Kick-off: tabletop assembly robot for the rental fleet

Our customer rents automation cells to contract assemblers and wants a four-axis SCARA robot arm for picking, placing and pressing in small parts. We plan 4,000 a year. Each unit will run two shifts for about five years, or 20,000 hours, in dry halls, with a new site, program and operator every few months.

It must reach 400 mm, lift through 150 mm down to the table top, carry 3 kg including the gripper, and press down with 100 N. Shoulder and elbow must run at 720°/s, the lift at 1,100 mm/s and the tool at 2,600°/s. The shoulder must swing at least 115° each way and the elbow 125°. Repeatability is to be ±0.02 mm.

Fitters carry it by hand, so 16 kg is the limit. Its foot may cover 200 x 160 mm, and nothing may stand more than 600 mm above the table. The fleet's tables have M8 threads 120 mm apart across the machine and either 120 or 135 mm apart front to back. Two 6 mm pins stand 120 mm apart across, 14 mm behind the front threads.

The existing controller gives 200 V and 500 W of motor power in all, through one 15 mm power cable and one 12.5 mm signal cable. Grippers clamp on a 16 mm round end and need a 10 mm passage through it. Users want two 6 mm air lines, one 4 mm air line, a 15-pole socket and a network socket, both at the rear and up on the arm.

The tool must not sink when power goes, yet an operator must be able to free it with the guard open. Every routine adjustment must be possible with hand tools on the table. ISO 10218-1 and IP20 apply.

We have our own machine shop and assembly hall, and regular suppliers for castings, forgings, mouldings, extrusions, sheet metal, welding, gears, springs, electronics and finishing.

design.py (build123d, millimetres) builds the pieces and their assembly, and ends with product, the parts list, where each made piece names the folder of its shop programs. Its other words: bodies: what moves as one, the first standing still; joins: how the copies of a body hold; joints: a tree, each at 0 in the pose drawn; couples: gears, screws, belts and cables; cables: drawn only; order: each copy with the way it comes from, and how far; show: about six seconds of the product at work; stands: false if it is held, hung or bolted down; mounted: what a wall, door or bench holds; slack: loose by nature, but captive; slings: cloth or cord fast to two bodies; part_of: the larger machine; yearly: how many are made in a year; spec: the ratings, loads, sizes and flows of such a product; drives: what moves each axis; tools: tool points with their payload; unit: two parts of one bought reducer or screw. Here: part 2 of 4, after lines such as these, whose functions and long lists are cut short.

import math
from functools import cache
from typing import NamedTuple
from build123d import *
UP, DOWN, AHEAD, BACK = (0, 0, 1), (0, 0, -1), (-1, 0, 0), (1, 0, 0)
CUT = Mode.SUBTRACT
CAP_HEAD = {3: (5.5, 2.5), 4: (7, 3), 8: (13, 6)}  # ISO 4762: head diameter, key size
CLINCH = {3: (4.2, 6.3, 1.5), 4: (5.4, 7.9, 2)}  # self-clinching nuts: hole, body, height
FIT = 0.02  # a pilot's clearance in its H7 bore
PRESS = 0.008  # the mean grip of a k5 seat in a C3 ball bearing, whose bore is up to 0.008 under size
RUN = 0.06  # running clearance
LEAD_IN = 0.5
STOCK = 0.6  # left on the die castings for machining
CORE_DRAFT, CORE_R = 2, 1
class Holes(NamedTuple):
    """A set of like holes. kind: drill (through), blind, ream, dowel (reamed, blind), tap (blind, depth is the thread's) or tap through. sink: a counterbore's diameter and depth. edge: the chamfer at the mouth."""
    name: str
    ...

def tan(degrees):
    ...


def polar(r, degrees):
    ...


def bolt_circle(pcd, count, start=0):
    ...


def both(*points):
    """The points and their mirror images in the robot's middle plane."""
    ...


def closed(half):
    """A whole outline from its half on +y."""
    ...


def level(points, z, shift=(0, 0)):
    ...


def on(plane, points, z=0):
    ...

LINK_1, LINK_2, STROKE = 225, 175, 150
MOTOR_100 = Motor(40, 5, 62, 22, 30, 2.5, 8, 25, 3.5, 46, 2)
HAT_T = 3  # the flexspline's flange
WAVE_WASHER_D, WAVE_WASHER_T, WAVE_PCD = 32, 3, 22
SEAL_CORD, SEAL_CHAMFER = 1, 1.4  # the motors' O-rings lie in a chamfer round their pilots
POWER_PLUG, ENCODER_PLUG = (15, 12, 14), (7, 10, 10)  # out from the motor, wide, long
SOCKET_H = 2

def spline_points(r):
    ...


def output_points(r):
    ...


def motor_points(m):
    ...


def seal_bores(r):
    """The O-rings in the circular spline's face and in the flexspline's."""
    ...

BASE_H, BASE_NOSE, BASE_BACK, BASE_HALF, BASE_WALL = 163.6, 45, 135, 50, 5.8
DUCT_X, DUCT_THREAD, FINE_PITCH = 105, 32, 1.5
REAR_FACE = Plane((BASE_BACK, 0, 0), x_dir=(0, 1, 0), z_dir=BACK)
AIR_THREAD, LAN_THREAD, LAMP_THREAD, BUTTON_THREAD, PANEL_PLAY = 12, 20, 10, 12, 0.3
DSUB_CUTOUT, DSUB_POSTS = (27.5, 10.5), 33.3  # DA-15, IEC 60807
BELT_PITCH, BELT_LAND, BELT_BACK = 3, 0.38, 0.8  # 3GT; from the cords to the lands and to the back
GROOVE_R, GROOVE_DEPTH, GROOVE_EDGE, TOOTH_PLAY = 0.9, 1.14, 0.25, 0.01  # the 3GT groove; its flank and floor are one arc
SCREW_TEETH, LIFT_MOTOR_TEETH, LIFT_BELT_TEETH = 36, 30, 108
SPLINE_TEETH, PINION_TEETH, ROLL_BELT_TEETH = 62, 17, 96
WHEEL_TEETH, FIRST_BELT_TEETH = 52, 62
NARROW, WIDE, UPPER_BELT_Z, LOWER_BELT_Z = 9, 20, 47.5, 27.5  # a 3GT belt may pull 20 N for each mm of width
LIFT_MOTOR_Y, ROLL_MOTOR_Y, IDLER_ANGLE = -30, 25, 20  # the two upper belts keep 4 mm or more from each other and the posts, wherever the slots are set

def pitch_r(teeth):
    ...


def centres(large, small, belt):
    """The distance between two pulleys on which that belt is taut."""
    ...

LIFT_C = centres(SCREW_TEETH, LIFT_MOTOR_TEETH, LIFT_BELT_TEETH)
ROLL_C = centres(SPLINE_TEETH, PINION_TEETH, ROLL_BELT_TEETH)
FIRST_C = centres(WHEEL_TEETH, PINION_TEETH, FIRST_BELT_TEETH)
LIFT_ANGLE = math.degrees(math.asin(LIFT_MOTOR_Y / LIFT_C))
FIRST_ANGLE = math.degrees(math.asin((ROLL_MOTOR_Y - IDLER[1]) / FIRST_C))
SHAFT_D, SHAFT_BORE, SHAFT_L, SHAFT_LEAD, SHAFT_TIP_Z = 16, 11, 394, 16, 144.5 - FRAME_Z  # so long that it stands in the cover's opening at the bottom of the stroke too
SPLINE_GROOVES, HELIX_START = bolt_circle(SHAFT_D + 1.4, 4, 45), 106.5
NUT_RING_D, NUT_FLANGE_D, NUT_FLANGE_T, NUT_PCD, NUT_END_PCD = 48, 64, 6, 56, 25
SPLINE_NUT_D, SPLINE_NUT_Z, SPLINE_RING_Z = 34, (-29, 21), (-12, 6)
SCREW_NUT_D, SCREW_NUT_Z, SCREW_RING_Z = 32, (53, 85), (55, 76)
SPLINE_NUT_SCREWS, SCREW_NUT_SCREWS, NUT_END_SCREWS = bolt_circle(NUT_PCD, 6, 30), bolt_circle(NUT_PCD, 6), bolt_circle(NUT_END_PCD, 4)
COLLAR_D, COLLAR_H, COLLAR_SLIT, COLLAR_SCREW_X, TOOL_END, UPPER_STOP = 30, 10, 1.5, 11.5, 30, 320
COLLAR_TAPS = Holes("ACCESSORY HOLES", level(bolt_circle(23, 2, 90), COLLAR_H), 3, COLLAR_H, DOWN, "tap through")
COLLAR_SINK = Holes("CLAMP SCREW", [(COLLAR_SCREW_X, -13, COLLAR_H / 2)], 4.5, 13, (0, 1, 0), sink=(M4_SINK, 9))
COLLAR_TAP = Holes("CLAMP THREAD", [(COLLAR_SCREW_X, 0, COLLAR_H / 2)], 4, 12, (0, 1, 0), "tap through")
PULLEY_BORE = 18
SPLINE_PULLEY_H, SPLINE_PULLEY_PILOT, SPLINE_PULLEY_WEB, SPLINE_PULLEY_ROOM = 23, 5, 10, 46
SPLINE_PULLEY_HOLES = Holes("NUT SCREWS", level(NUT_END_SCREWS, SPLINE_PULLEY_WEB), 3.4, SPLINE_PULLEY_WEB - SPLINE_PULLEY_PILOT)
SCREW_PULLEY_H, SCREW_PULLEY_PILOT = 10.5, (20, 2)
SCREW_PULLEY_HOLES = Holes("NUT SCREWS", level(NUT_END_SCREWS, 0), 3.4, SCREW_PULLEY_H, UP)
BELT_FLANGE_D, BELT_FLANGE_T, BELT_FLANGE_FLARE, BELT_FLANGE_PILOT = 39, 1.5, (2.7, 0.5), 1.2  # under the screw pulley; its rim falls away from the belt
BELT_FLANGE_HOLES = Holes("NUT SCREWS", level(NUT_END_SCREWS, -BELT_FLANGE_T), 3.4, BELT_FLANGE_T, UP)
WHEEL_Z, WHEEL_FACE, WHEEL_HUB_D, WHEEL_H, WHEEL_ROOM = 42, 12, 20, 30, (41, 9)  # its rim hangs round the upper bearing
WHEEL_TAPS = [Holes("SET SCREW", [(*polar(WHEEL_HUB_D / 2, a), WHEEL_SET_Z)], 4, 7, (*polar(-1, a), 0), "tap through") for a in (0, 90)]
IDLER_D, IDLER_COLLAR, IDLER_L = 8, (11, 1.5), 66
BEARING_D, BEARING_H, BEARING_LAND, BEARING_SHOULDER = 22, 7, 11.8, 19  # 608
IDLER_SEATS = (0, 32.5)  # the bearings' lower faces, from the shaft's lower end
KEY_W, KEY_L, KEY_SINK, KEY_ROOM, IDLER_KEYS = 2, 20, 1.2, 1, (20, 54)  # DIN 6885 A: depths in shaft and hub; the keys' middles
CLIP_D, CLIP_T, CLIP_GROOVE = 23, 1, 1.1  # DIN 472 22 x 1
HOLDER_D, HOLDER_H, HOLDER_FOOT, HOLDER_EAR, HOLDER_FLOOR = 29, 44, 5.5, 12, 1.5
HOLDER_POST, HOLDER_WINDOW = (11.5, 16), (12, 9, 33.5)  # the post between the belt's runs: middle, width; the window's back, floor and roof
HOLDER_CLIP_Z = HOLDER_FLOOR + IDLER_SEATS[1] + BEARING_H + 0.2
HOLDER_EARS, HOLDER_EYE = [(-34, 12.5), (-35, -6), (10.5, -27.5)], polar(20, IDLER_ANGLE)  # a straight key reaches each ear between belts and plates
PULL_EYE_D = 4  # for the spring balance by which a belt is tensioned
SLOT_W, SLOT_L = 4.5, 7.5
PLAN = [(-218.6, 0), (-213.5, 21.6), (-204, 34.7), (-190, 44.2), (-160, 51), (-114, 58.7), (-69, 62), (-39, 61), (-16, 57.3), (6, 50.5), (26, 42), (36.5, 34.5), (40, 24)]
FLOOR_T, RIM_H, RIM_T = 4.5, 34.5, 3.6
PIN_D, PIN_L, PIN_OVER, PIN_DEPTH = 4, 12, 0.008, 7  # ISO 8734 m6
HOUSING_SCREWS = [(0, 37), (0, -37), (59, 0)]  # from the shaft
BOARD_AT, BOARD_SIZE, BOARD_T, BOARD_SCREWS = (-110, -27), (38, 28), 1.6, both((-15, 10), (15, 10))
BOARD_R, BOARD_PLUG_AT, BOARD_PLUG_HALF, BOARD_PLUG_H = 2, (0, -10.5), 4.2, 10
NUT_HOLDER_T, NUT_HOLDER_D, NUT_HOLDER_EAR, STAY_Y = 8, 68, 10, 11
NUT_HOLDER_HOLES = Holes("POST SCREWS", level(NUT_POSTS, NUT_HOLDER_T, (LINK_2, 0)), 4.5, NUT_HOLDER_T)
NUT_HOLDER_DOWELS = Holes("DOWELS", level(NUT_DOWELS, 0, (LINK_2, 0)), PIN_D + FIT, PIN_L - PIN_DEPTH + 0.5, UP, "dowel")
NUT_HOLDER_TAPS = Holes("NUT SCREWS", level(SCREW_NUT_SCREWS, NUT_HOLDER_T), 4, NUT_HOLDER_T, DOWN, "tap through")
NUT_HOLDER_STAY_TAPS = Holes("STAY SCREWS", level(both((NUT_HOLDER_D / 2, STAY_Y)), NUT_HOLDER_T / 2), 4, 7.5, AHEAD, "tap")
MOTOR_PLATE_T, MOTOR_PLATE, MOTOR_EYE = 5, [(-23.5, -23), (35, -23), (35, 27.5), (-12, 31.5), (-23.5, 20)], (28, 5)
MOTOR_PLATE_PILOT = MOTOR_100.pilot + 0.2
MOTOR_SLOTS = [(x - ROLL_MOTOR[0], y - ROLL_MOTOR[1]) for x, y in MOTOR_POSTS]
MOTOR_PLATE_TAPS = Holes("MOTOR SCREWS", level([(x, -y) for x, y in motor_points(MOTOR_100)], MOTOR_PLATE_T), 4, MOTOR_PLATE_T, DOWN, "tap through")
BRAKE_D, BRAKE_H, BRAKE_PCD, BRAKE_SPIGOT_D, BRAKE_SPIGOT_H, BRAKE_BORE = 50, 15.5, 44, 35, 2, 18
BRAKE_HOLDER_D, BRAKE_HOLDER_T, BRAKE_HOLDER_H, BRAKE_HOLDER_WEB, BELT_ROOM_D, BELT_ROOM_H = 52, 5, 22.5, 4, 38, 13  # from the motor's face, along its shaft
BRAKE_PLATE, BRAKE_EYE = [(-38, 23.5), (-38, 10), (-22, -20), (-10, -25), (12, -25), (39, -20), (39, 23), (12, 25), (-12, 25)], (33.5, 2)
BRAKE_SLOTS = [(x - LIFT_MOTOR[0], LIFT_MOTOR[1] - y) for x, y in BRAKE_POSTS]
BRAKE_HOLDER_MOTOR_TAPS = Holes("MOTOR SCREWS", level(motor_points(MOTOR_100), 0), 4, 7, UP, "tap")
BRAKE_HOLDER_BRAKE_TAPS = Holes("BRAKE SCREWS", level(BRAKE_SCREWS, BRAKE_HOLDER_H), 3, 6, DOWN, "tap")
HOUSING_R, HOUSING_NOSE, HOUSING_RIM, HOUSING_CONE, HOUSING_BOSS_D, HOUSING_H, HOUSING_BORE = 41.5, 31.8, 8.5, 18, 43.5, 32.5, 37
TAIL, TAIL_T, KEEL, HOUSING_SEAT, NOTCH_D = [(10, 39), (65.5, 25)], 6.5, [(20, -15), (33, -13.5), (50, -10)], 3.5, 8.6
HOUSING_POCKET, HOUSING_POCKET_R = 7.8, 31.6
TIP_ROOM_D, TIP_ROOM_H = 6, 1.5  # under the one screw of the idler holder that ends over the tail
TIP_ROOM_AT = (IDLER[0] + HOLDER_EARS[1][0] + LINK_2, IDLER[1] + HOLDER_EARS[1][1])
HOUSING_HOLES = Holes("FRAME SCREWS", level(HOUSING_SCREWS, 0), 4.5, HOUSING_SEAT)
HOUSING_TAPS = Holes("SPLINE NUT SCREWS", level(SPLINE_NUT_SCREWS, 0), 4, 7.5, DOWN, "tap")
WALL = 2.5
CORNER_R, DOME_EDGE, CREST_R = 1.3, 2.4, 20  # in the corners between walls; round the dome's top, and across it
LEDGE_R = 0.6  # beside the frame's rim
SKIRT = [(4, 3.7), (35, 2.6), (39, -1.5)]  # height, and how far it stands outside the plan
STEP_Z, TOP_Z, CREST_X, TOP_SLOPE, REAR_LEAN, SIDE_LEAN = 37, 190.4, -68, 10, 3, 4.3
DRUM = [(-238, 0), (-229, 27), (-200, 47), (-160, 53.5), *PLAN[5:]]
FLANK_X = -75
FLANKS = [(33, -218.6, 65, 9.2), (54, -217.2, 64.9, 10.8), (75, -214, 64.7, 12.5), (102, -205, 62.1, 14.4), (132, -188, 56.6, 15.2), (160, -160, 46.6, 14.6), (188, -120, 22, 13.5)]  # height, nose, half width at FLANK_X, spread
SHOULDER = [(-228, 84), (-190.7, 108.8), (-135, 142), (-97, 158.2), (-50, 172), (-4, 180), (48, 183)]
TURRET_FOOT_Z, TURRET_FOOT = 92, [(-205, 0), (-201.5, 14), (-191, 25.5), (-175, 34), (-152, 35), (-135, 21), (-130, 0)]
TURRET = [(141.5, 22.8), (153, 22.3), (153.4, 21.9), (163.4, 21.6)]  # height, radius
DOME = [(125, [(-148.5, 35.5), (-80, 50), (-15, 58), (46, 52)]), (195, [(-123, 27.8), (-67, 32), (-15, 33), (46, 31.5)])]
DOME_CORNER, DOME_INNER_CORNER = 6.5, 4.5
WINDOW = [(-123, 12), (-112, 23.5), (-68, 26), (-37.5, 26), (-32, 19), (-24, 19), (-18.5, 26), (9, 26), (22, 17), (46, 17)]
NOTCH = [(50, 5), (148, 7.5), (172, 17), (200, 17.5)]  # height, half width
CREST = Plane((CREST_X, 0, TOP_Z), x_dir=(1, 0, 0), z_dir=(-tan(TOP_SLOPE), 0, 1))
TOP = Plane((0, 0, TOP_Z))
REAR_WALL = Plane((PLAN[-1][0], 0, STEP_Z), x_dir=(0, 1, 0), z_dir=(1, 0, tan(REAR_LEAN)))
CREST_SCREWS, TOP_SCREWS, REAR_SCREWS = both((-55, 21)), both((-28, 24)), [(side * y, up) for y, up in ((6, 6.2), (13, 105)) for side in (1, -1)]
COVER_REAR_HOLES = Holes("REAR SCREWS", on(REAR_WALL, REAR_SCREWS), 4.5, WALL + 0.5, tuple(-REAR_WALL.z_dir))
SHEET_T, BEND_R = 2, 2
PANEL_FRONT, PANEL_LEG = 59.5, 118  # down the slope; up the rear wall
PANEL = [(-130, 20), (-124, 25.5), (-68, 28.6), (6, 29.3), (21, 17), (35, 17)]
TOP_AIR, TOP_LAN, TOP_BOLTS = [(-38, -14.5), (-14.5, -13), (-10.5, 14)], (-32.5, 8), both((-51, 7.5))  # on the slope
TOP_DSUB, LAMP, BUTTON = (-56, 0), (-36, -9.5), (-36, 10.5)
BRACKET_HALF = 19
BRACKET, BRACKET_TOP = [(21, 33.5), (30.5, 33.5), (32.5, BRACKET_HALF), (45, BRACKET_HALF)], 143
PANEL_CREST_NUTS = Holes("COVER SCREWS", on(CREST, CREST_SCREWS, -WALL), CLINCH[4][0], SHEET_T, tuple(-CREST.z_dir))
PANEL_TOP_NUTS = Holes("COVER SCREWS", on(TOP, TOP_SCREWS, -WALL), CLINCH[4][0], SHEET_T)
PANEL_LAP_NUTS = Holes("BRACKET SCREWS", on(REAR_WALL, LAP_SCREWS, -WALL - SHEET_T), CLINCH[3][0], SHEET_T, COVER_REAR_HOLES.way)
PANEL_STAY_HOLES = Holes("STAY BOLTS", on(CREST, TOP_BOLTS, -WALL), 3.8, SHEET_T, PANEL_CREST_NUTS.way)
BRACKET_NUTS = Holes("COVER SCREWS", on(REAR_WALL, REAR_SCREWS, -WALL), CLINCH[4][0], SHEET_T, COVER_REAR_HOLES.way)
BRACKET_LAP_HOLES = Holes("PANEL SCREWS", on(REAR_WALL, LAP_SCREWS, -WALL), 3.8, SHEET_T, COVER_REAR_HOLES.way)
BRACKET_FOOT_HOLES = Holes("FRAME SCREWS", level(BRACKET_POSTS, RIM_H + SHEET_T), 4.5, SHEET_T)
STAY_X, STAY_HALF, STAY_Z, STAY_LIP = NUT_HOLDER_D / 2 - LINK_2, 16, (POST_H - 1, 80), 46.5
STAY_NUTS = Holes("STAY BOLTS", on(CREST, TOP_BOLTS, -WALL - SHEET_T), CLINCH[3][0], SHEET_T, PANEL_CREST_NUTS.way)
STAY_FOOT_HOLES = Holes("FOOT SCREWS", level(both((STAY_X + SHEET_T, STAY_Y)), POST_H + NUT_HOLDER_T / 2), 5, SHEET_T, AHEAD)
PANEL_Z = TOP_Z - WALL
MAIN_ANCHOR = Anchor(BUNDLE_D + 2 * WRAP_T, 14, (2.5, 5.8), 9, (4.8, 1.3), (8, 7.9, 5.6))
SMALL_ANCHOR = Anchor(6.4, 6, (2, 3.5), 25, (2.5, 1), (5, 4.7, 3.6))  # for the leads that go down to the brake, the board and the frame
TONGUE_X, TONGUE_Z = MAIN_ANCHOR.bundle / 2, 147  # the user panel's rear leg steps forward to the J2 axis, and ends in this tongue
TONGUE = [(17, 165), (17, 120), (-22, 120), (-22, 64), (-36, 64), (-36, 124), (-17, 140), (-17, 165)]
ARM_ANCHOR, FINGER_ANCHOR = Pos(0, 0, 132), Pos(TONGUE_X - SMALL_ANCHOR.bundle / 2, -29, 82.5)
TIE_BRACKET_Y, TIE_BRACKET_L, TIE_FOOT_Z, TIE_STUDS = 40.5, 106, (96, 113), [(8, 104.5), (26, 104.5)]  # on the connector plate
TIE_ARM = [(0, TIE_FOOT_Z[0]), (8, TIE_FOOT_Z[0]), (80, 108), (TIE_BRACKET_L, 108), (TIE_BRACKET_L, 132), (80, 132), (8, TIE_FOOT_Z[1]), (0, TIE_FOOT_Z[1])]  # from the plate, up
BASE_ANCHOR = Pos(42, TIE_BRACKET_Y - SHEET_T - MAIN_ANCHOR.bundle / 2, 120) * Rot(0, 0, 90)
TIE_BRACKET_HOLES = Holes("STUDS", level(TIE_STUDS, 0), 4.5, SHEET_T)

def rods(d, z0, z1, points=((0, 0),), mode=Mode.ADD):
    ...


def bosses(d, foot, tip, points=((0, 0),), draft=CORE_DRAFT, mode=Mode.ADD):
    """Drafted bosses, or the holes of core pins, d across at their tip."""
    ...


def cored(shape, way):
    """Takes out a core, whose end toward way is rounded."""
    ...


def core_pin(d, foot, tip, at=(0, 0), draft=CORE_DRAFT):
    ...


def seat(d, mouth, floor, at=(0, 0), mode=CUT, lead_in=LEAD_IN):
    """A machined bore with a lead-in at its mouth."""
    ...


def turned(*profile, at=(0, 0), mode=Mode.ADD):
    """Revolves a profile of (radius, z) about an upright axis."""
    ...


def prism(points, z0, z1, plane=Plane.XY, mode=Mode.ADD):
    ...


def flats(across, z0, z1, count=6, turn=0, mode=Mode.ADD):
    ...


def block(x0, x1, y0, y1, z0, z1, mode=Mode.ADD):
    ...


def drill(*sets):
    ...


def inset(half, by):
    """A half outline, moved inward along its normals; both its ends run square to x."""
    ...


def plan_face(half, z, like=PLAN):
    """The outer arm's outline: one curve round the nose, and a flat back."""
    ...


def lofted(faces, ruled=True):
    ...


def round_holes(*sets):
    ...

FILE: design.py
@cache
def housing_casting():
    boss = HOUSING_BOSS_D / 2
    with BuildPart() as housing:
        turned((0, STOCK), (HOUSING_R, STOCK), (HOUSING_R - 0.6, -HOUSING_RIM), (boss + 0.3, -HOUSING_CONE), (boss - 0.1, 0.8 - HOUSING_H), (boss - 0.9, -HOUSING_H), (0, -HOUSING_H))
        prism([(-HOUSING_NOSE, 1), (-HOUSING_NOSE + 1, -HOUSING_CONE), (-50, -HOUSING_CONE), (-50, 1)], -50, 50, Plane.XZ, CUT)
        with BuildSketch(Plane.XY.offset(STOCK)) as tail:
            Polygon(*closed(TAIL[::-1]), align=None)
            fillet(tail.vertices().group_by(Axis.X)[-1], 6)
        extrude(amount=-TAIL_T - STOCK, taper=3)
        with BuildPart(mode=Mode.PRIVATE) as keel:
            with BuildSketch(Plane.XY.offset(-1)) as plan:
                Polygon(*closed([(KEEL[-1][0] + 0.5, 15), (KEEL[0][0], 21)]), align=None)
                fillet(plan.vertices().group_by(Axis.X)[-1], 7)
            extrude(amount=-HOUSING_CONE, taper=4)
            prism([(0, 0), (0, KEEL[0][1]), *KEEL, (KEEL[-1][0] + 5, KEEL[-1][1] + 1), (KEEL[-1][0] + 5, 0)], -30, 30, Plane.XZ, Mode.INTERSECT)
        add(keel.part)
        with BuildSketch(Plane.XY.offset(-HOUSING_SEAT)):  # notches for the screws' heads
            with Locations(*both((0, HOUSING_SCREWS[0][1] + 5))):
                SlotCenterToCenter(10, NOTCH_D, rotation=90)
            with Locations((HOUSING_SCREWS[2][0] + 5, 0)):
                SlotCenterToCenter(10, NOTCH_D)
        extrude(amount=-HOUSING_CONE, taper=-CORE_DRAFT, mode=CUT)
        with BuildSketch(Plane.XY.offset(-HOUSING_POCKET)) as pockets:  # between the screws
            Polygon(*closed([(KEEL[-1][0] - 4, 11), (33, 14.5), (KEEL[0][0], 6)]), align=None)
            Circle(NUT_RING_D / 2 + 3.4, mode=CUT)
            fillet(pockets.vertices(), 2)
            for middle in (60, 120, 240, 300):
                SlotArc(Edge.make_circle(HOUSING_POCKET_R, start_angle=middle - 13, end_angle=middle + 13), 8.4)
        for pocket in extrude(amount=HOUSING_POCKET + 1, taper=-3, mode=Mode.PRIVATE).solids():
            cored(pocket, DOWN)
        bosses(2.6, STOCK, -7, SPLINE_NUT_SCREWS + both(polar(HOUSING_R - 6, 32)), mode=CUT)
        core_pin(TIP_ROOM_D, STOCK, -TIP_ROOM_H, TIP_ROOM_AT)
        core_pin(NUT_RING_D - 1.8, STOCK, SPLINE_RING_Z[0] - 0.5 + STOCK)
        bosses(HOUSING_BORE, 0, -HOUSING_H, draft=1.5, mode=CUT)
    return housing.part


def make_spline_housing():
    with BuildPart() as housing:
        add(housing_casting())
        rods(4 * HOUSING_R, 0, 1, mode=CUT)
        seat(NUT_RING_D, 0, SPLINE_RING_Z[0] - 0.5)
        drill(HOUSING_HOLES, HOUSING_TAPS)
    return housing.part


def nut_holder_outline():
    with BuildSketch() as outline:
        (x0, y0, _), (x1, y1, _) = NUT_HOLDER_HOLES.at[::2]
        ear = NUT_HOLDER_EAR / 2
        Polygon(*closed([(x1 + ear, y1 + ear), (x0 - ear, y0 + ear - 1), (x0 - ear - 12, NUT_HOLDER_D / 2 - 8)]), align=None)
        fillet(outline.vertices().filter_by(lambda v: v.X > 0), ear)
        Circle(NUT_HOLDER_D / 2)
    return outline.sketch.face()


def make_nut_holder():
    """Two dowels, which its blind holes shut in, put its seat on the spline nut's axis."""
    with BuildPart() as holder:
        extrude(nut_holder_outline(), NUT_HOLDER_T, dir=UP)
        rods(NUT_RING_D, 0, NUT_HOLDER_T, mode=CUT)
        drill(NUT_HOLDER_HOLES, NUT_HOLDER_DOWELS, NUT_HOLDER_TAPS, NUT_HOLDER_STAY_TAPS)
    return holder.part


def slotted_plate(outline, eye, slots, pilot=0):
    with BuildSketch() as blank:
        Polygon(*outline, align=None)
        fillet(blank.vertices(), 4)
        round_holes((PULL_EYE_D, [eye]))
        if pilot:
            Circle(pilot / 2, mode=CUT)
        with Locations(*slots):
            SlotOverall(SLOT_L, SLOT_W, mode=CUT)
    return blank.sketch.face()


def motor_plate_blank():
    return slotted_plate(MOTOR_PLATE, MOTOR_EYE, MOTOR_SLOTS, MOTOR_PLATE_PILOT)


def brake_plate():
    return slotted_plate(BRAKE_PLATE, BRAKE_EYE, BRAKE_SLOTS)


def brake_seat():
    """Its flats leave room for the cover."""
    with BuildSketch() as body:
        Circle(BRAKE_HOLDER_D / 2)
        Rectangle(2 * BRAKE_HOLDER_D, BRAKE_D, mode=Mode.INTERSECT)
    return body.sketch.face()


def make_motor_plate():
    """Slides on its slots to tension the J4 motor belt."""
    with BuildPart() as plate:
        extrude(motor_plate_blank(), MOTOR_PLATE_T, dir=UP)
        drill(MOTOR_PLATE_TAPS)
    return plate.part


def make_brake_holder():
    """One stepped bore centres the J3 motor and the brake. The belt's loop enters by the open half, and the flanged pulley by the brake's seat."""
    window = (BRAKE_HOLDER_T, BRAKE_HOLDER_T + BELT_ROOM_H)
    with BuildPart() as holder:
        extrude(brake_plate(), BRAKE_HOLDER_T, dir=UP)
        extrude(brake_seat(), BRAKE_HOLDER_H, dir=UP)
        seat(MOTOR_100.pilot, 0, BRAKE_HOLDER_T)
        seat(BRAKE_SPIGOT_D, BRAKE_HOLDER_H, BRAKE_HOLDER_WEB)
        rods(BELT_ROOM_D, *window, mode=CUT)
        block(-BRAKE_HOLDER_D, 0, -BRAKE_HOLDER_D, BRAKE_HOLDER_D, *window, CUT)
        drill(BRAKE_HOLDER_MOTOR_TAPS, BRAKE_HOLDER_BRAKE_TAPS)
    return holder.part


def on_holder_ring(sketch):
    """The corners in which an outline leaves the ring round the bearings."""
    return sketch.vertices().filter_by(lambda v: abs(math.hypot(v.X, v.Y) - HOLDER_D / 2) < 0.01 and abs(v.Y) > 0.01)


def holder_foot():
    with BuildSketch() as foot:
        Polygon(*HOLDER_EARS, HOLDER_EYE, (0, 0), align=None)
        offset(amount=HOLDER_EAR / 2)
        Circle(HOLDER_D / 2)
        fillet(on_holder_ring(foot), 7)
    return foot.sketch.face()


def holder_tower():
    with BuildSketch(Plane.XY.rotated((0, 0, IDLER_ANGLE + 180))) as tower:
        Circle(HOLDER_D / 2)
        with Locations((HOLDER_POST[0], 0)):
            Circle(HOLDER_POST[1] / 2)
        fillet(on_holder_ring(tower), 7)
    return tower.sketch.face()


def make_idler_holder():
    """Both bearings slide into one bore. Only a post inside the output belt's loop joins their seats, so the belt slips on over the top."""
    back, floor, roof = HOLDER_WINDOW
    with BuildPart() as holder:
        extrude(holder_foot(), HOLDER_FOOT, dir=UP)
        extrude(holder_tower(), HOLDER_H, dir=UP)
        prism([(-back, -HOLDER_D), (HOLDER_D, -HOLDER_D), (HOLDER_D, HOLDER_D), (-back, HOLDER_D)], floor, roof, Plane.XY.rotated((0, 0, IDLER_ANGLE)), CUT)
        seat(BEARING_D, HOLDER_H, HOLDER_FLOOR)
        rods(BEARING_SHOULDER, 0, HOLDER_FLOOR, mode=CUT)
        rods(CLIP_D, HOLDER_CLIP_Z, HOLDER_CLIP_Z + CLIP_GROOVE, mode=CUT)
        with BuildSketch():
            with Locations(*HOLDER_EARS):
                SlotOverall(SLOT_L - 0.5, SLOT_W, rotation=IDLER_ANGLE)
            with Locations(HOLDER_EYE):
                Circle(PULL_EYE_D / 2)
        extrude(amount=HOLDER_FOOT, mode=CUT)
    return holder.part


def key_plane(middle):
    """The floor of a keyway in the intermediate shaft."""
    return Plane((IDLER_D / 2 - KEY_SINK, 0, middle), x_dir=UP, z_dir=BACK)


def hub_keyway(z0, z1):
    block(0, IDLER_D / 2 + KEY_ROOM, -KEY_W / 2, KEY_W / 2, z0, z1, CUT)


def make_idler_shaft():
    """Each bearing is pressed on from its own end, by its inner ring."""
    r, tight, (collar, collar_h), c = (IDLER_D - PRESS) / 2, (IDLER_D + PRESS) / 2, IDLER_COLLAR, LEAD_IN
    with BuildPart() as shaft:
        turned((0, 0), (tight - c, 0), (tight, c), (tight, BEARING_H), (collar / 2, BEARING_H), (collar / 2, BEARING_H + collar_h), (tight, BEARING_H + collar_h),
               (tight, IDLER_SEATS[1] + BEARING_H), (r, IDLER_SEATS[1] + BEARING_H + c), (r, IDLER_L - c), (r - c, IDLER_L), (0, IDLER_L))
        with BuildSketch(*map(key_plane, IDLER_KEYS)):
            SlotOverall(KEY_L, KEY_W)
        extrude(amount=KEY_W, mode=CUT)
    return shaft.part


def pulley_face(teeth, z):
    """The section of 3GT pulley bar, with a tooth on +x."""
    tip = pitch_r(teeth) - BELT_LAND
    with BuildSketch() as section:
        Circle(tip)
        with PolarLocations(tip - GROOVE_DEPTH + GROOVE_R, teeth, 180 / teeth):
            Circle(GROOVE_R, mode=CUT)
        fillet(section.vertices().filter_by(lambda v: abs(v.Y) > 0.01), GROOVE_EDGE)
    return section.sketch.face().moved(Location((0, 0, z)))


def make_spline_pulley():
    with BuildPart() as pulley:
        extrude(pulley_face(SPLINE_TEETH, 0), SPLINE_PULLEY_H)
        rods(PULLEY_BORE, 0, SPLINE_PULLEY_H, mode=CUT)
        seat(SPLINE_NUT_D, 0, SPLINE_PULLEY_PILOT)
        seat(SPLINE_PULLEY_ROOM, SPLINE_PULLEY_H, SPLINE_PULLEY_WEB)
        drill(SPLINE_PULLEY_HOLES)
    return pulley.part


def make_screw_pulley():
    """One spigot centres it in the screw nut, the other its flange."""
    r, low, top = (SCREW_PULLEY_PILOT[0] - FIT) / 2, -BELT_FLANGE_PILOT, SCREW_PULLEY_H + SCREW_PULLEY_PILOT[1]
    with BuildPart() as pulley:
        extrude(pulley_face(SCREW_TEETH, 0), SCREW_PULLEY_H)
        turned((0, low), (r - 0.3, low), (r, low + 0.3), (r, top - 0.3), (r - 0.3, top), (0, top))
        rods(PULLEY_BORE - 1, low, top, mode=CUT)
        drill(SCREW_PULLEY_HOLES)
    return pulley.part


def make_belt_flange():
    """Hangs under the screw pulley by that pulley's screws, and keeps the J3 belt from running down."""
    bore, rim, (flare, fall) = SCREW_PULLEY_PILOT[0] / 2, BELT_FLANGE_D / 2, BELT_FLANGE_FLARE
    with BuildPart() as flange:
        turned((bore, 0), (rim - flare, 0), (rim, -fall), (rim, -BELT_FLANGE_T), (bore, -BELT_FLANGE_T))
        drill(BELT_FLANGE_HOLES)
    return flange.part

def make_idler_wheel():
    r = WHEEL_HUB_D / 2
    with BuildPart() as wheel:
        extrude(pulley_face(WHEEL_TEETH, 0), WHEEL_FACE)
        turned((0, 1), (r, 1), (r, WHEEL_H - LEAD_IN), (r - LEAD_IN, WHEEL_H), (0, WHEEL_H))
        seat(WHEEL_ROOM[0], 0, WHEEL_ROOM[1])
        seat(IDLER_D, WHEEL_ROOM[1], WHEEL_H)
        hub_keyway(0, WHEEL_H)
        drill(*WHEEL_TAPS)
    return wheel.part


@cache
def make_stop_collar():
    with BuildPart() as collar:
        rods(COLLAR_D, 0, COLLAR_H)
        chamfer(collar.edges().filter_by(GeomType.CIRCLE), LEAD_IN)
        seat(SHAFT_D, COLLAR_H, 0)
        drill(COLLAR_TAPS, COLLAR_SINK, COLLAR_TAP)
        block(0, COLLAR_D, -COLLAR_SLIT / 2, COLLAR_SLIT / 2, 0, COLLAR_H, CUT)
    return collar.part


def make_gyro_board():
    with BuildPart() as board:
        with BuildSketch():
            RectangleRounded(*BOARD_SIZE, BOARD_R)
            round_holes((3.2, BOARD_SCREWS))
        extrude(amount=BOARD_T)
    return board.part


# ================================================================ Cover. Each body is its outside (wall = 0) or the room in it

def drum(wall):
    """The rear of the cover: the plan, leaning in."""
    def section(z):
        rise = z - STEP_Z
        narrower, shorter = 1 - rise * tan(SIDE_LEAN) / max(y for _, y in PLAN), 1 - rise * tan(REAR_LEAN) / PLAN[-1][0]
        return plan_face(inset([(x * shorter if x > 0 else x, y * narrower) for x, y in DRUM], wall / math.cos(math.radians(REAR_LEAN))), z, DRUM)
    return lofted([section(RIM_H + 1 if not wall else RIM_H - 0.5), section(TOP_Z + 10)])


def flanks(wall):
    """The front: a round nose and two flanks that spread toward the drum and roll in with height."""
    sections = []
    for k, (z, nose, half, spread) in enumerate(FLANKS):
        below, above = FLANKS[max(k - 1, 0)], FLANKS[min(k + 1, len(FLANKS) - 1)]
        lean = lambda i: math.hypot(1, (above[i] - below[i]) / (above[0] - below[0]))
        cos, sin = polar(1, spread)
        nose, half = nose + wall * lean(1), half - wall * lean(2) / cos
        r = (half + (nose - FLANK_X) * tan(spread)) * cos / (1 - sin)
        touch, back = (nose + r - r * sin, r * cos), (60, half + (60 - FLANK_X) * tan(spread))
        a, b, c, d = level(closed([touch, back]), z)
        sections.append(Face(Wire([Edge.make_three_point_arc(d, (nose, 0, z), a), Edge.make_line(a, b), Edge.make_line(b, c), Edge.make_line(c, d)])))
    return lofted(sections, ruled=False)


def under_shoulder(drop):
    with BuildPart() as under:
        with BuildSketch(Plane.XZ.offset(-120)):
            with BuildLine():
                line = Spline(*[(x, z - drop) for x, z in SHOULDER])
                Polyline(line @ 1, (SHOULDER[-1][0], 0), (SHOULDER[0][0], 0), line @ 0)
            make_face()
        extrude(amount=240)
    return under.part


def turret(wall):
    loop = lambda half, z: Face(Wire([Edge.make_spline([Vector(*p, z) for p in closed(half)], periodic=True, parameters=list(range(13)))]))
    ring = lambda r: [(polar(r, a)[0] - LINK_2, polar(r, a)[1] if a % 180 else 0) for a in range(180, -1, -30)]
    rings = [TURRET[0], (TURRET[-1][0] + 1, TURRET[-1][1])] if wall else TURRET
    return lofted([loop(inset(TURRET_FOOT, 1.1 * wall), TURRET_FOOT_Z), *[loop(ring(r - wall), z - wall / 4) for z, r in rings]])


def dome(wall):
    """The housing over the user panel."""
    def section(z, half):
        (x, y), r = (half[0][0] + 1.07 * wall, half[0][1] - 1.05 * wall), DOME_INNER_CORNER if wall else DOME_CORNER
        points = [(x, 0), (x, y - r), (x + r, y + 0.8), *[(x, y - 1.05 * wall) for x, y in half[1:]]]
        ways = [(0, 1), (0, 1), *[(c[0] - a[0], c[1] - a[1]) for a, c in zip([points[2], *points[2:]], [*points[3:], points[-1]])]]
        runs = [0, 25, 35, 90, 150, 215]
        curve = Edge.make_spline(level(closed(points[::-1]), z), [-Vector(u, v).normalized() for u, v in ways[::-1]] + [Vector(u, -v).normalized() for u, v in ways[1:]],
                                 parameters=[-t for t in runs[::-1]] + runs[1:], scale=False)
        return Face(Wire([curve, Edge.make_line(curve @ 1, curve @ 0)]))

    crest = (CREST_X + wall * tan(TOP_SLOPE / 2), TOP_Z - wall)
    with BuildPart() as housing:
        add(lofted([section(*row) for row in DOME]))
        with BuildSketch(Plane.XZ) as side:
            Polygon((80, crest[1]), crest, (crest[0] - 100, crest[1] - 100 * tan(TOP_SLOPE)), (crest[0] - 100, 100), (80, 100), align=None)
            fillet(side.vertices().sort_by_distance((*crest, 0))[0], BEND_R + SHEET_T if wall else CREST_R)  # the user panel's bend lies in it
        extrude(amount=80, both=True, mode=Mode.INTERSECT)
        fillet(housing.edges().filter_by(lambda e: min(v.Z for v in e.vertices()) > 172 and e.geom_type != GeomType.LINE), CORNER_R if wall else DOME_EDGE)
        add(under_shoulder(6 + 2 * wall), mode=CUT)
    return housing.part


def shoulder_edges(body):
    """The shoulder's rim, from which a wall falls to the skirt, and the roots of the turret and the dome."""
    borders = body.faces().filter_by(GeomType.EXTRUSION).edges()
    walls = body.faces().filter_by(GeomType.BSPLINE)
    falling = walls.filter_by(lambda f: f.bounding_box().min.Z < TURRET_FOOT_Z).edges()
    edges = walls.edges().filter_by(lambda e: e in borders).sort_by(Axis.Y, reverse=True)
    return edges.filter_by(lambda e: e in falling), edges.filter_by(lambda e: e not in falling and e.center().X < 0)


@cache
def cover_body(wall):
    top = TOP_Z - wall
    with BuildPart() as body:
        add(flanks(wall))
        add(under_shoulder(1.1 * wall), mode=Mode.INTERSECT)
        add(turret(wall))
        add(dome(wall))
        if not wall:
            fillet(shoulder_edges(body)[1], CORNER_R)
        with BuildSketch(Plane.XZ):  # the rounded top of the back
            with BuildLine():
                arc = ThreePointArc((24 - wall / 3, top + 0.2), (30.3 - wall / 1.4, top - 2.4 + wall / 3), (33.5 - wall, top - 9 + wall / 1.2))
                Polyline(arc @ 1, (60, 160), (60, 200), (arc @ 0) + (0, 8), arc @ 0)
            make_face()
        extrude(amount=80, both=True, mode=CUT)
        add(drum(wall), mode=Mode.INTERSECT)
        if wall:
            fillet(shoulder_edges(body)[0], CORNER_R)
        rows = [(SKIRT[0][0] - 1, SKIRT[0][1] - wall), (RIM_H, SKIRT[1][1] - wall)] if wall else SKIRT
        skirt = lofted([plan_face(inset(PLAN, -out), z) for z, out in rows])
        add(skirt.fillet(LEDGE_R, skirt.edges().group_by(Axis.Z)[-1]) if wall else skirt)
    return body.part


@cache
def cover_openings():
    with BuildPart() as openings:
        prism(closed(WINDOW[:-1] + [(WINDOW[-2][0] + 2, WINDOW[-2][1] - 1)]), 170, TOP_Z + 12)
        prism([(y, z) for z, y in closed(NOTCH)], WINDOW[-2][0] - 1, WINDOW[-1][0], Plane.YZ)
        rods(4.8, 172, TOP_Z + 12, [p[:2] for p in on(CREST, CREST_SCREWS, -WALL / 2) + on(TOP, TOP_SCREWS)])
    return openings.part


def make_cover():
    with BuildPart() as cover:
        add(cover_body(0))
        add(cover_body(WALL), mode=CUT)
        add(cover_openings(), mode=CUT)
        drill(COVER_REAR_HOLES)
    return cover.part


# ================================================================ Sheet metal in the base and under the cover

def bent(line):
    """A wide sheet, one face of which follows the line of (x, z), with the metal to its right."""
    ways = [(Vector(b) - Vector(a)).normalized() for a, b in zip(line, line[1:])]
    inward = [Vector(w.Y, -w.X) for w in ways]
    mitres = [inward[0], *[(a + b) / (1 + a.dot(b)) for a, b in zip(inward, inward[1:])], inward[-1]]
    inner = [Vector(p) + m * SHEET_T for p, m in zip(line, mitres)]
    outside = [SHEET_T if a.dot(b) > 0 else 0 for a, b in zip(inward, ways[1:])]
    with BuildPart() as sheet:
        with BuildSketch(Plane.XZ):
            with BuildLine():
                FilletPolyline(*line, radius=[BEND_R + more for more in outside])
                FilletPolyline(*inner, radius=[BEND_R + SHEET_T - more for more in outside])
                Line(line[0], inner[0])
                Line(line[-1], inner[-1])
            make_face()
        extrude(amount=BASE_H, both=True)
    return sheet.part


def folded(line, half):
    """A bent strip, cut to a half outline seen from above."""
    with BuildPart() as sheet:
        add(bent(line))
        prism(closed(half), 0, TOP_Z, mode=Mode.INTERSECT)
    return sheet.part


def tie_heights(anchor):
    return -anchor.pitch / 2, anchor.pitch / 2


def tie_slots(place, anchor):
    """On the sheet's face toward the bundle."""
    wide, high = anchor.slot
    with BuildSketch(Plane(place * Plane.YZ.offset(anchor.bundle / 2).location)) as slots:
        with GridLocations(anchor.land + wide, anchor.pitch, 2, 2):
            Rectangle(wide, high)
    return slots.sketch.faces()


def rear_point(z, depth):
    """(x, z) on a face that lies so deep under the cover's rear wall."""
    return PLAN[-1][0] - (z - STEP_Z) * tan(REAR_LEAN) - depth / math.cos(math.radians(REAR_LEAN)), z


def side_view(plane, x, y, z):
    point = plane.from_local_coords((x, y, z))
    return point.X, point.Z


PANEL_LINE = [side_view(CREST, -PANEL_FRONT, 0, -WALL), (CREST_X + WALL * tan(TOP_SLOPE / 2), PANEL_Z), rear_point(PANEL_Z, WALL + SHEET_T), side_view(REAR_WALL, 0, PANEL_LEG, -WALL - SHEET_T),
              *[(TONGUE_X + SHEET_T, z) for z in (TONGUE_Z, min(z for _, z in TONGUE))]]
TIE_BRACKET_LINE = [(0, 0), (TIE_BRACKET_Y, 0), (TIE_BRACKET_Y, -TIE_BRACKET_L)]
STAY_LINE = [*[(STAY_X, z) for z in STAY_Z], *[side_view(CREST, -along, 0, -WALL - SHEET_T) for along in (PANEL_FRONT, STAY_LIP)]]
BRACKET_LINE = [side_view(REAR_WALL, 0, BRACKET_TOP, -WALL), rear_point(RIM_H, WALL), (BRACKET[0][0], RIM_H)]


def make_user_panel():
    """The harness is tied to its tongue, which hangs under the swivel."""
    with BuildPart(mode=Mode.PRIVATE) as outline:
        prism(closed(PANEL), TONGUE[0][1], TOP_Z)
        with BuildSketch(Plane.YZ) as tongue:
            Polygon(*TONGUE[::-1], align=None)
            fillet(tongue.vertices().filter_by(lambda v: v.Y < TONGUE_Z), 3)
        extrude(amount=PLAN[-1][0])
    with BuildPart() as panel:
        add(bent(PANEL_LINE))
        add(outline.part, mode=Mode.INTERSECT)
        extrude(tie_slots(ARM_ANCHOR, MAIN_ANCHOR) + tie_slots(FINGER_ANCHOR, SMALL_ANCHOR), SHEET_T, mode=CUT)
        with BuildSketch(CREST):
            for d, points in ((AIR_THREAD, TOP_AIR), (LAN_THREAD, [TOP_LAN])):
                with Locations(*points):
                    Circle((d + PANEL_PLAY) / 2)
        extrude(amount=-10, mode=CUT)
        with BuildSketch(TOP):
            for d, point in ((LAMP_THREAD, LAMP), (BUTTON_THREAD, BUTTON), (DUCT_THREAD, (0, 0))):
                with Locations(point):
                    Circle((d + PANEL_PLAY) / 2)
            with Locations(Location(TOP_DSUB, 90)):
                RectangleRounded(*DSUB_CUTOUT, 2)
                with Locations(*bolt_circle(DSUB_POSTS, 2)):
                    Circle(1.6)
        extrude(amount=-10, mode=CUT)
        drill(PANEL_CREST_NUTS, PANEL_TOP_NUTS, PANEL_LAP_NUTS, PANEL_STAY_HOLES)
    return panel.part


def bent_bracket():
    with BuildPart() as bracket:
        add(folded(BRACKET_LINE, BRACKET))
        for side in (1, -1):
            block(0, PLAN[-1][0], side * BRACKET_HALF, side * 2 * BRACKET_HALF, RIM_H + 2 * SHEET_T, TOP_Z, CUT)
        drill(BRACKET_LAP_HOLES, BRACKET_FOOT_HOLES)
    return bracket.part


def make_duct_bracket():
    with BuildPart() as bracket:
        add(bent_bracket())
        drill(BRACKET_NUTS)
    return bracket.part


def make_panel_stay():
    """With the duct bracket it makes a portal that carries the panel and the conduit's pull, cover on or off."""
    with BuildPart() as stay:
        add(folded(STAY_LINE, [(-LINK_2, STAY_HALF), (0, STAY_HALF)]))
        drill(STAY_NUTS, STAY_FOOT_HOLES)
    return stay.part


def make_tie_bracket():
    """Reaches into the base from the connector plate, and comes out with it, so that the harness is tied in the open"""
    with BuildPart() as bracket:
        add(bent(TIE_BRACKET_LINE))
        with BuildSketch(Plane.ZY.offset(-TIE_BRACKET_Y)) as arm:
            Polygon(*[(-reach, z) for reach, z in TIE_ARM[::-1]], align=None)
            fillet(arm.vertices().filter_by(lambda v: v.X < 0), 3)
        extrude(amount=TIE_BRACKET_Y, mode=Mode.INTERSECT)
        extrude(tie_slots(REAR_FACE.location.inverse() * BASE_ANCHOR, MAIN_ANCHOR), SHEET_T, mode=CUT)
        drill(TIE_BRACKET_HOLES)
    return bracket.part


# ================================================================ Bought parts, to their catalogue sizes

@cache
def cap_screw(d, length):
    head, key = CAP_HEAD[d]
    with BuildPart() as screw:
        turned((0, -length), (0.39 * d, -length), (d / 2, 0.12 * d - length), (d / 2, 0), (head / 2, 0), (head / 2, 0.9 * d), (head / 2 - 0.09 * d, d), (0, d))
        flats(key, 0.45 * d, d, mode=CUT)
    return screw.part


@cache
def round_screw(d, length, head, high, key=0):
    """A pan head with a cross recess, or a button head with a socket."""
    with BuildPart() as screw:
        turned((0, -length), (0.39 * d, -length), (d / 2, 0.12 * d - length), (d / 2, 0), (head / 2, 0), (head / 2, (0.15 if key else 0.45) * high), (0.43 * head, (0.5 if key else 0.8) * high), (0.3 * head, high), (0, high))
        if key:
            flats(key, 0.35 * high, high, mode=CUT)
        else:
            block(-d / 2, d / 2, -0.4, 0.4, 0.4 * high, high, CUT)
            block(-0.4, 0.4, -d / 2, d / 2, 0.4 * high, high, CUT)
    return screw.part


@cache
def hex_bolt(d, length, across, high, tapped=0):
    with BuildPart() as bolt:
        rods(d, -length, 0)
        flats(across, 0, high)
        if tapped:
            rods(tapped, 1, high, mode=CUT)
    return bolt.part


@cache
def set_screw(d, length):
    with BuildPart() as screw:
        turned((0, -length), (0.39 * d, -length), (d / 2, 0.12 * d - length), (d / 2, 0), (0, 0))
        flats(d / 2, -0.5 * d, 0, mode=CUT)
    return screw.part


@cache
def ring(bore, d, high):
    with BuildPart() as sleeve:
        turned((bore / 2, 0), (d / 2, 0), (d / 2, high), (bore / 2, high))
    return sleeve.part


@cache
def nut(d, across, high):
    with BuildPart() as hexagon:
        flats(across, 0, high)
        rods(d, 0, high, mode=CUT)
    return hexagon.part


@cache
def bearing_608(outer):
    """One of its rings."""
    edge, land, middle = (BEARING_D - FIT) / 2 if outer else IDLER_D / 2, BEARING_LAND / 2 + RUN * outer, BEARING_H / 2
    with BuildPart() as half:
        turned((edge, 0), (land, 0), (land, middle - 1.2), (land - 0.6, middle), (land, middle + 1.2), (land, BEARING_H), (edge, BEARING_H))
    return half.part


def make_circlip():
    with BuildPart() as clip:
        with BuildSketch():
            Circle(CLIP_D / 2)
            with Locations((0, -0.5)):
                Circle(CLIP_D / 2 - 2, mode=CUT)
            lugs = [polar(CLIP_D / 2 - 2.2, a) for a in (-119, -61)]
            with Locations(*lugs):
                Circle(2)
            Rectangle(5.1, CLIP_D, align=(Align.CENTER, Align.MAX), mode=CUT)
            round_holes((2, lugs))
        extrude(amount=CLIP_T)
    return clip.part


@cache
def make_key():
    with BuildPart() as key:
        with BuildSketch():
            SlotOverall(KEY_L, KEY_W)
        extrude(amount=KEY_W)
    return key.part


@cache
def make_dowel():
    r = (PIN_D + PIN_OVER) / 2
    with BuildPart() as pin:
        turned((0, 0), (r - 0.2, 0), (r, 0.6), (r, PIN_L - 0.6), (r - 0.4, PIN_L), (0, PIN_L))
    return pin.part


@cache
def clinch_nut(d):
    """Its body stands on z = 0, its shank in the sheet."""
    shank, body, high = CLINCH[d]
    with BuildPart() as press_nut:
        turned((d / 2, -0.9), (shank / 2, -0.9), (shank / 2, 0), (body / 2, 0), (body / 2, high), (d / 2, high))
    return press_nut.part


@cache
def clinch_stud(d, length):
    """Its head lies flush in the sheet's far face, z = 0."""
    with BuildPart() as stud:
        turned((0, 0), (d / 2, 0), (d / 2, length - 0.12 * d), (0.39 * d, length), (0, length))
    return stud.part


@cache
def lock_nut_m4():
    with BuildPart() as locking:
        add(nut(4, 7, 3.2))
        turned((2, 3.2), (3.3, 3.2), (2.8, 5), (2, 5))
    return locking.part


def o_ring(bore, cord=SEAL_CORD):
    with BuildPart() as seal:
        Torus((bore + cord) / 2, cord / 2)
    return seal.part


def plug_heights(m):
    return 10 - m.length, -m.length - m.encoder / 2


def plug_socket(side, plug, z):
    """A collar with a keyed pocket, on the flank of a body that is side across."""
    _, wide, long = plug
    block(side / 2 - 3, side / 2 + SOCKET_H, -wide / 2, wide / 2, z - long / 2, z + long / 2)
    prism(plug_key(plug, z), side / 2 - 1, side / 2 + SOCKET_H, Plane.YZ, CUT)


def plug_key(plug, z=0):
    y, h = plug[1] / 2 - 1.5, plug[2] / 2 - 1.5
    return [(-y, z - h), (y, z - h), (y, z + h - 2), (y - 2, z + h), (-y, z + h)]


@cache
def motor_plug(plug):
    out, wide, long = plug
    with BuildPart() as body:
        block(SOCKET_H, out, -wide / 2, wide / 2, -long / 2, long / 2)
        chamfer(body.edges().group_by(Axis.X)[-1], 0.6)
        prism(plug_key(plug), -1, SOCKET_H, Plane.YZ)
    return body.part


@cache
def motor_case(m):
    """Flange on z = 0, shaft toward +z."""
    with BuildPart() as case:
        with BuildSketch():
            Rectangle(m.side, m.side)
            Circle(m.side * 2 / 3, mode=Mode.INTERSECT)
        extrude(amount=-m.length)
        with BuildSketch(Plane.XY.offset(-m.flange)):
            with Locations(*[(x * 1.3, y * 1.3) for x, y in motor_points(m)]):
                RectangleRounded(0.6 * polar(m.pcd / 2, 45)[0] + 8.4, 0.6 * polar(m.pcd / 2, 45)[0] + 8.4, 4)
        extrude(amount=-m.length, mode=CUT)
        turned((0, 0), (m.pilot / 2 - FIT / 2, 0), (m.pilot / 2 - FIT / 2, m.pilot_h - 0.3), (m.pilot / 2 - 0.3, m.pilot_h), (0, m.pilot_h))
        rods(4.5, -m.flange, 0, motor_points(m), CUT)
        rods(m.shaft + RUN, -m.length, m.pilot_h, mode=CUT)
        rods(m.side / 2 + 1, 9 - m.length, -11, mode=CUT)
        plug_socket(m.side, POWER_PLUG, plug_heights(m)[0])
    return case.part


@cache
def motor_rotor(m):
    r, disc = m.shaft / 2, -m.length - 7
    with BuildPart() as rotor:
        turned((0, disc - 2), (m.side / 4, disc - 2), (m.side / 4, disc), (r, disc), (r, 9.1 - m.length), (m.side / 4, 9.1 - m.length), (m.side / 4, -11.1), (r, -11.1),
               (r, m.shaft_l - 0.4), (r - 0.4, m.shaft_l), (0, m.shaft_l))
        block(m.flat, r, -r, r, m.pilot_h + 1.5, m.shaft_l, CUT)
        drill(shaft_tap(m))
    return rotor.part


def shaft_tap(m):
    return Holes("", [(0, 0, m.shaft_l)], 4, 9, DOWN, "tap")


@cache
def motor_encoder(m):
    with BuildPart() as encoder:
        rods(m.side - 1, -m.length - m.encoder, -m.length)
        chamfer(encoder.edges().group_by(Axis.Z)[0], 2)
        rods(m.side - 8, -m.length - 12, -m.length, mode=CUT)
        plug_socket(m.side, ENCODER_PLUG, plug_heights(m)[1])
    return encoder.part


def race(r):
    """Radius and height of the rollers' circle, and half a roller's diagonal."""
    return (r.spline_d + r.d) / 4 - 5, (r.spline_h + r.h - HAT_T) / 2, 3.4


def seal_groove(bore, face, into):
    r = (bore + SEAL_CORD) / 2
    turned((r - 0.7, face), (r + 0.7, face), (r + 0.7, face + 0.8 * into), (r - 0.7, face + 0.8 * into), mode=CUT)


def spline_taps(r):
    return Holes("", level(spline_points(r), 0), 3, 7.5, UP, "tap through")


def output_taps(r):
    return Holes("", level(output_points(r), r.h - HAT_T), 3, 11, DOWN, "tap")


def wave_taps(r):
    return Holes("", level(bolt_circle(WAVE_PCD, 3), r.motor.shaft_l - r.motor_gap), 3, 7, DOWN, "tap through")


def circular_spline(r):
    """With the bearing's inner ring; its mounting face is z = 0."""
    (x, z, v), bore, out, top = race(r), r.teeth_d / 2 + RUN, (r.spline_d - FIT) / 2, r.h - HAT_T - 1
    with BuildPart() as spline:
        turned((bore, 0), (out - 0.4, 0), (out, 0.4), (out, r.spline_h + 0.5), (x - 0.1, r.spline_h + 0.5), (x - 0.1, z - v + 0.05), (x - v - 0.05, z), (x - 0.1, z + v - 0.05), (x - 0.1, top),
               (bore + 1.5, top), (bore + 1.5, r.spline_h), (bore, r.spline_h))
        seal_groove(seal_bores(r)[0], 0, 1)
        drill(spline_taps(r))
    return spline.part


def bearing_rollers(r):
    x, z, v = race(r)
    with BuildPart() as rollers:
        turned((x - v, z), (x, z - v), (x + v, z), (x, z + v))
    return rollers.part


def bearing_ring(r):
    (x, z, v), out, low, top = race(r), (r.d - FIT) / 2, r.spline_h + 0.6, r.h - HAT_T
    with BuildPart() as outer:
        turned((x + 0.1, low), (out - 0.4, low), (out, low + 0.4), (out, top), (x + 0.1, top), (x + 0.1, z + v - 0.1), (x + v, z), (x + 0.1, z - v + 0.1))
        drill(output_taps(r))
    return outer.part


def flexspline(r):
    cup, out, low, rim = r.teeth_d / 2, (r.d - FIT) / 2, r.h - HAT_T, r.spline_d / 2
    with BuildPart() as hat:
        turned((cup - 0.6, 0.5), (cup, 0.5), (cup, low), (out, low), (out, r.h - 0.4), (out - 0.4, r.h), (rim, r.h), (rim, low + 0.6), (cup - 0.6, low + 0.6))
        seal_groove(seal_bores(r)[1], r.h, -1)
        rods(3.4, low, r.h, output_points(r), CUT)
    return hat.part


def flatted_bore(m, z):
    with BuildSketch(Plane.XY.offset(z)) as bore:
        Circle((m.shaft + FIT) / 2)
        with Locations((m.flat + FIT / 2, 0)):
            Rectangle(m.shaft, m.shaft, align=(Align.MIN, Align.CENTER), mode=CUT)
    return bore.sketch.face()


def wave_generator(r):
    """Cam and flexible bearing; its bore has the motor shaft's flat."""
    m, cam = r.motor, r.teeth_d / 2 - 0.7
    hub, top = m.shaft / 2 + 6, m.shaft_l - r.motor_gap
    with BuildPart() as wave:
        turned((0, -8), (hub, -8), (hub, 1), (cam - 0.5, 1), (cam, 1.5), (cam, r.spline_h), (WAVE_WASHER_D / 2, r.spline_h), (WAVE_WASHER_D / 2, top), (0, top))
        extrude(flatted_bore(m, 0), m.shaft_l, both=True, mode=CUT)
        drill(wave_taps(r))
    return wave.part


def make_shaft():
    """From its tip; four straight ball grooves from end to end, and a right-hand one that runs out at the top, where the screw nut goes on."""
    r = SHAFT_D / 2
    with BuildPart() as shaft:
        turned((SHAFT_BORE / 2, 0), (r - 0.4, 0), (r, 0.4), (r, SHAFT_L - 0.4), (r - 0.4, SHAFT_L), (SHAFT_BORE / 2, SHAFT_L))
        path = Wire([Edge.make_helix(SHAFT_LEAD, SHAFT_LEAD / 2, r + 0.3)])
        groove = Solid.sweep(Face(Wire.make_circle(1.4, Plane(path @ 0, z_dir=path % 0))), path, is_frenet=True)
        add([groove.moved(Location((0, 0, HELIX_START + k * SHAFT_LEAD / 2), (0, 0, 180 * k + 20))) for k in range(math.ceil(2 * (SHAFT_L + 2 - HELIX_START) / SHAFT_LEAD))], mode=CUT)
        rods(2.2, 0, SHAFT_L, SPLINE_GROOVES, CUT)
        block(r - 1, r, -r, r, 10, 20, CUT)  # flat and conical seats for the tool's set screws
        add([Solid.make_cone(1.7, 0, 1.7, Plane((0, side * (r + 0.2), 15), z_dir=(0, -side, 0))) for side in (1, -1)], mode=CUT)
    return shaft.part


def nut_race(d, z):
    return [(d / 2, z - 3), (d / 2 + 2.5, z), (d / 2, z + 3)]


def rotary_nut(d, span, race_z):
    with BuildPart() as body:
        turned(((SHAFT_D + RUN) / 2, span[0]), ((d - FIT) / 2, span[0]), *nut_race(d - FIT, race_z), ((d - FIT) / 2, span[1]), ((SHAFT_D + RUN) / 2, span[1]))
    return body.part


SPLINE_NUT_TAPS = Holes("", level(NUT_END_SCREWS, SPLINE_NUT_Z[1]), 3, 7, DOWN, "tap")
SCREW_NUT_TAPS = Holes("", level(NUT_END_SCREWS, SCREW_NUT_Z[0]), 3, 7, UP, "tap")


def make_spline_nut():
    with BuildPart() as body:
        add(rotary_nut(SPLINE_NUT_D, SPLINE_NUT_Z, sum(SPLINE_RING_Z) / 2))
        rods(2.2 - RUN, SPLINE_NUT_Z[0] + 4, SPLINE_NUT_Z[1] - 4, SPLINE_GROOVES)  # the rows of balls
        drill(SPLINE_NUT_TAPS)
    return body.part


def make_screw_nut():
    with BuildPart() as body:
        add(rotary_nut(SCREW_NUT_D, SCREW_NUT_Z, sum(SCREW_RING_Z) / 2))
        rods(SCREW_PULLEY_PILOT[0], SCREW_NUT_Z[0], SCREW_NUT_Z[0] + SCREW_PULLEY_PILOT[1] + 0.5, mode=CUT)
        drill(SCREW_NUT_TAPS)
    return body.part


def nut_bearing(d, span, flange, screws):
    """The flanged outer ring in which a nut turns."""
    bore, body, rim, top = (d + RUN) / 2, (NUT_RING_D - FIT) / 2, (NUT_FLANGE_D - FIT) / 2, flange + NUT_FLANGE_T
    with BuildPart() as outer:
        turned((bore, span[0]), (body - 0.4, span[0]), (body, span[0] + 0.4), (body, span[1]), (bore, span[1]), *nut_race(d + RUN, sum(span) / 2)[::-1])
        turned((body - 1, flange), (rim, flange), (rim, top - 0.4), (rim - 0.4, top), (body - 1, top))
        rods(4.5, flange, top, screws, CUT)
    return outer.part


def side_taps(d, r, z):
    return [Holes("", [(*polar(r, a), z)], d, r - 3, (*polar(-1, a), 0), "tap through") for a in (0, 90)]


SMALL_HUB, PINION_NOSE, PULLEY_FLANGE = (16, 6.5), (12, 1), 1
PINION_FLANGE_D, LIFT_FLANGE_D = 19.5, 32  # they stand 2 over the teeth, and pass the bores of the idler holder and the brake holder
LIFT_PULLEY_TAPS = side_taps(3, pitch_r(LIFT_MOTOR_TEETH), 0)
ROLL_PULLEY_TAPS = side_taps(3, SMALL_HUB[0] / 2, NARROW / 2 + 0.5 + PULLEY_FLANGE + SMALL_HUB[1] / 2)


def small_pulley(teeth, width, flange_d, hub=None, taps=()):
    """Flanged, about the middle of its belt. Without set screws it has a keyway."""
    face = width / 2 + 0.5
    with BuildPart() as pulley:
        extrude(pulley_face(teeth, -face), 2 * face)
        for z in (-face - PULLEY_FLANGE, face):
            rods(flange_d, z, z + PULLEY_FLANGE)
        if hub:
            rods(hub[0], face + PULLEY_FLANGE, face + PULLEY_FLANGE + hub[1])
        rods(IDLER_D + FIT, -30, 30, mode=CUT)
        if taps:
            drill(*taps)
        else:
            hub_keyway(-30, 30)
    return pulley.part


def belt_run(large, small, c):
    """The slant of a belt's straight runs, and their length."""
    a = math.asin((pitch_r(large) - pitch_r(small)) / c)
    return a, c * math.cos(a)


def first_tooth(large, small, c, turn):
    """Where a tooth lies along the belt, when the large pulley stands at turn to the line of centres."""
    return (math.pi / 2 - belt_run(large, small, c)[0] - math.radians(turn + 180 / large)) * pitch_r(large) % BELT_PITCH


def meshing(large, small, c, turn):
    """The angle, from the line of centres, at which the small pulley meshes with that belt."""
    a, run = belt_run(large, small, c)
    return math.degrees(math.pi / 2 - a - (first_tooth(large, small, c, turn) - run) / pitch_r(small)) - 180 / small


near_zero = lambda angle, teeth: (angle + 180 / teeth) % (360 / teeth) - 180 / teeth
LIFT_TURN = near_zero(meshing(SCREW_TEETH, LIFT_MOTOR_TEETH, LIFT_C, -LIFT_ANGLE) + LIFT_ANGLE, LIFT_MOTOR_TEETH) + 204  # the set screws face the holder's open half
IDLER_TURN = near_zero(meshing(SPLINE_TEETH, PINION_TEETH, ROLL_C, -IDLER_ANGLE) + IDLER_ANGLE + 90, PINION_TEETH) - 90
ROLL_TURN = near_zero(meshing(WHEEL_TEETH, PINION_TEETH, FIRST_C, IDLER_TURN - FIRST_ANGLE) + FIRST_ANGLE, PINION_TEETH)

def timing_belt(large, small, teeth, width, turn):
    """Round the large pulley at the origin and the small one on +x."""
    c, r1, r2 = centres(large, small, teeth), pitch_r(large), pitch_r(small)
    a, run = belt_run(large, small, c)

    def point(s, h):
        s %= teeth * BELT_PITCH
        wrap = r2 * (math.pi - 2 * a)
        if s < run:
            return (r1 + h) * math.sin(a) + s * math.cos(a), (r1 + h) * math.cos(a) - s * math.sin(a)
        if s < run + wrap:
            x, y = polar(r2 + h, math.degrees(math.pi / 2 - a - (s - run) / r2))
            return c + x, y
        if s < 2 * run + wrap:
            s -= run + wrap
            return c + (r2 + h) * math.sin(a) - s * math.cos(a), -(r2 + h) * math.cos(a) - s * math.sin(a)
        return polar(r1 + h, math.degrees(a - math.pi / 2 - (s - 2 * run - wrap) / r1))

    def tooth(s):
        """Its two roots and its tip."""
        land, tooth_r = Vector(point(s, -BELT_LAND)), GROOVE_R - TOOTH_PLAY
        out = (Vector(point(s, 0)) - land).normalized()
        half = out.cross(Vector(UP)) * math.sqrt(tooth_r**2 - (GROOVE_DEPTH - GROOVE_R)**2)
        return land - half, land - out * (GROOVE_DEPTH - TOOTH_PLAY), land + half

    row = [tooth(first_tooth(large, small, c, turn) + k * BELT_PITCH) for k in range(teeth)]
    inside = Wire([edge for this, following in zip(row, row[1:] + row[:1]) for edge in (Edge.make_three_point_arc(*this), Edge.make_line(this[2], following[0]))])
    top1, top2 = point(0, BELT_BACK), point(run, BELT_BACK)
    with BuildPart() as belt:
        with BuildLine() as back:
            Line(top1, top2)
            ThreePointArc(top2, (c + r2 + BELT_BACK, 0), (top2[0], -top2[1]))
            Line((top2[0], -top2[1]), (top1[0], -top1[1]))
            ThreePointArc((top1[0], -top1[1]), (-r1 - BELT_BACK, 0), top1)
        extrude(Face(back.wire(), [inside]).moved(Location((0, 0, -width / 2))), width, dir=UP)
    return belt.part


BRAKE_DISC_Z, BRAKE_SQUARE, BRAKE_HUB_Z = (-4.5, -1.5), 12, (-5, 4.5)
BRAKE_SHAFT_END = BRAKE_HOLDER_H - MOTOR_100.shaft_l
BRAKE_PLUG, BRAKE_PLUG_PLACE = (11, 9, 10), Pos(0, 0, -8) * Rot(180, 0, 0)
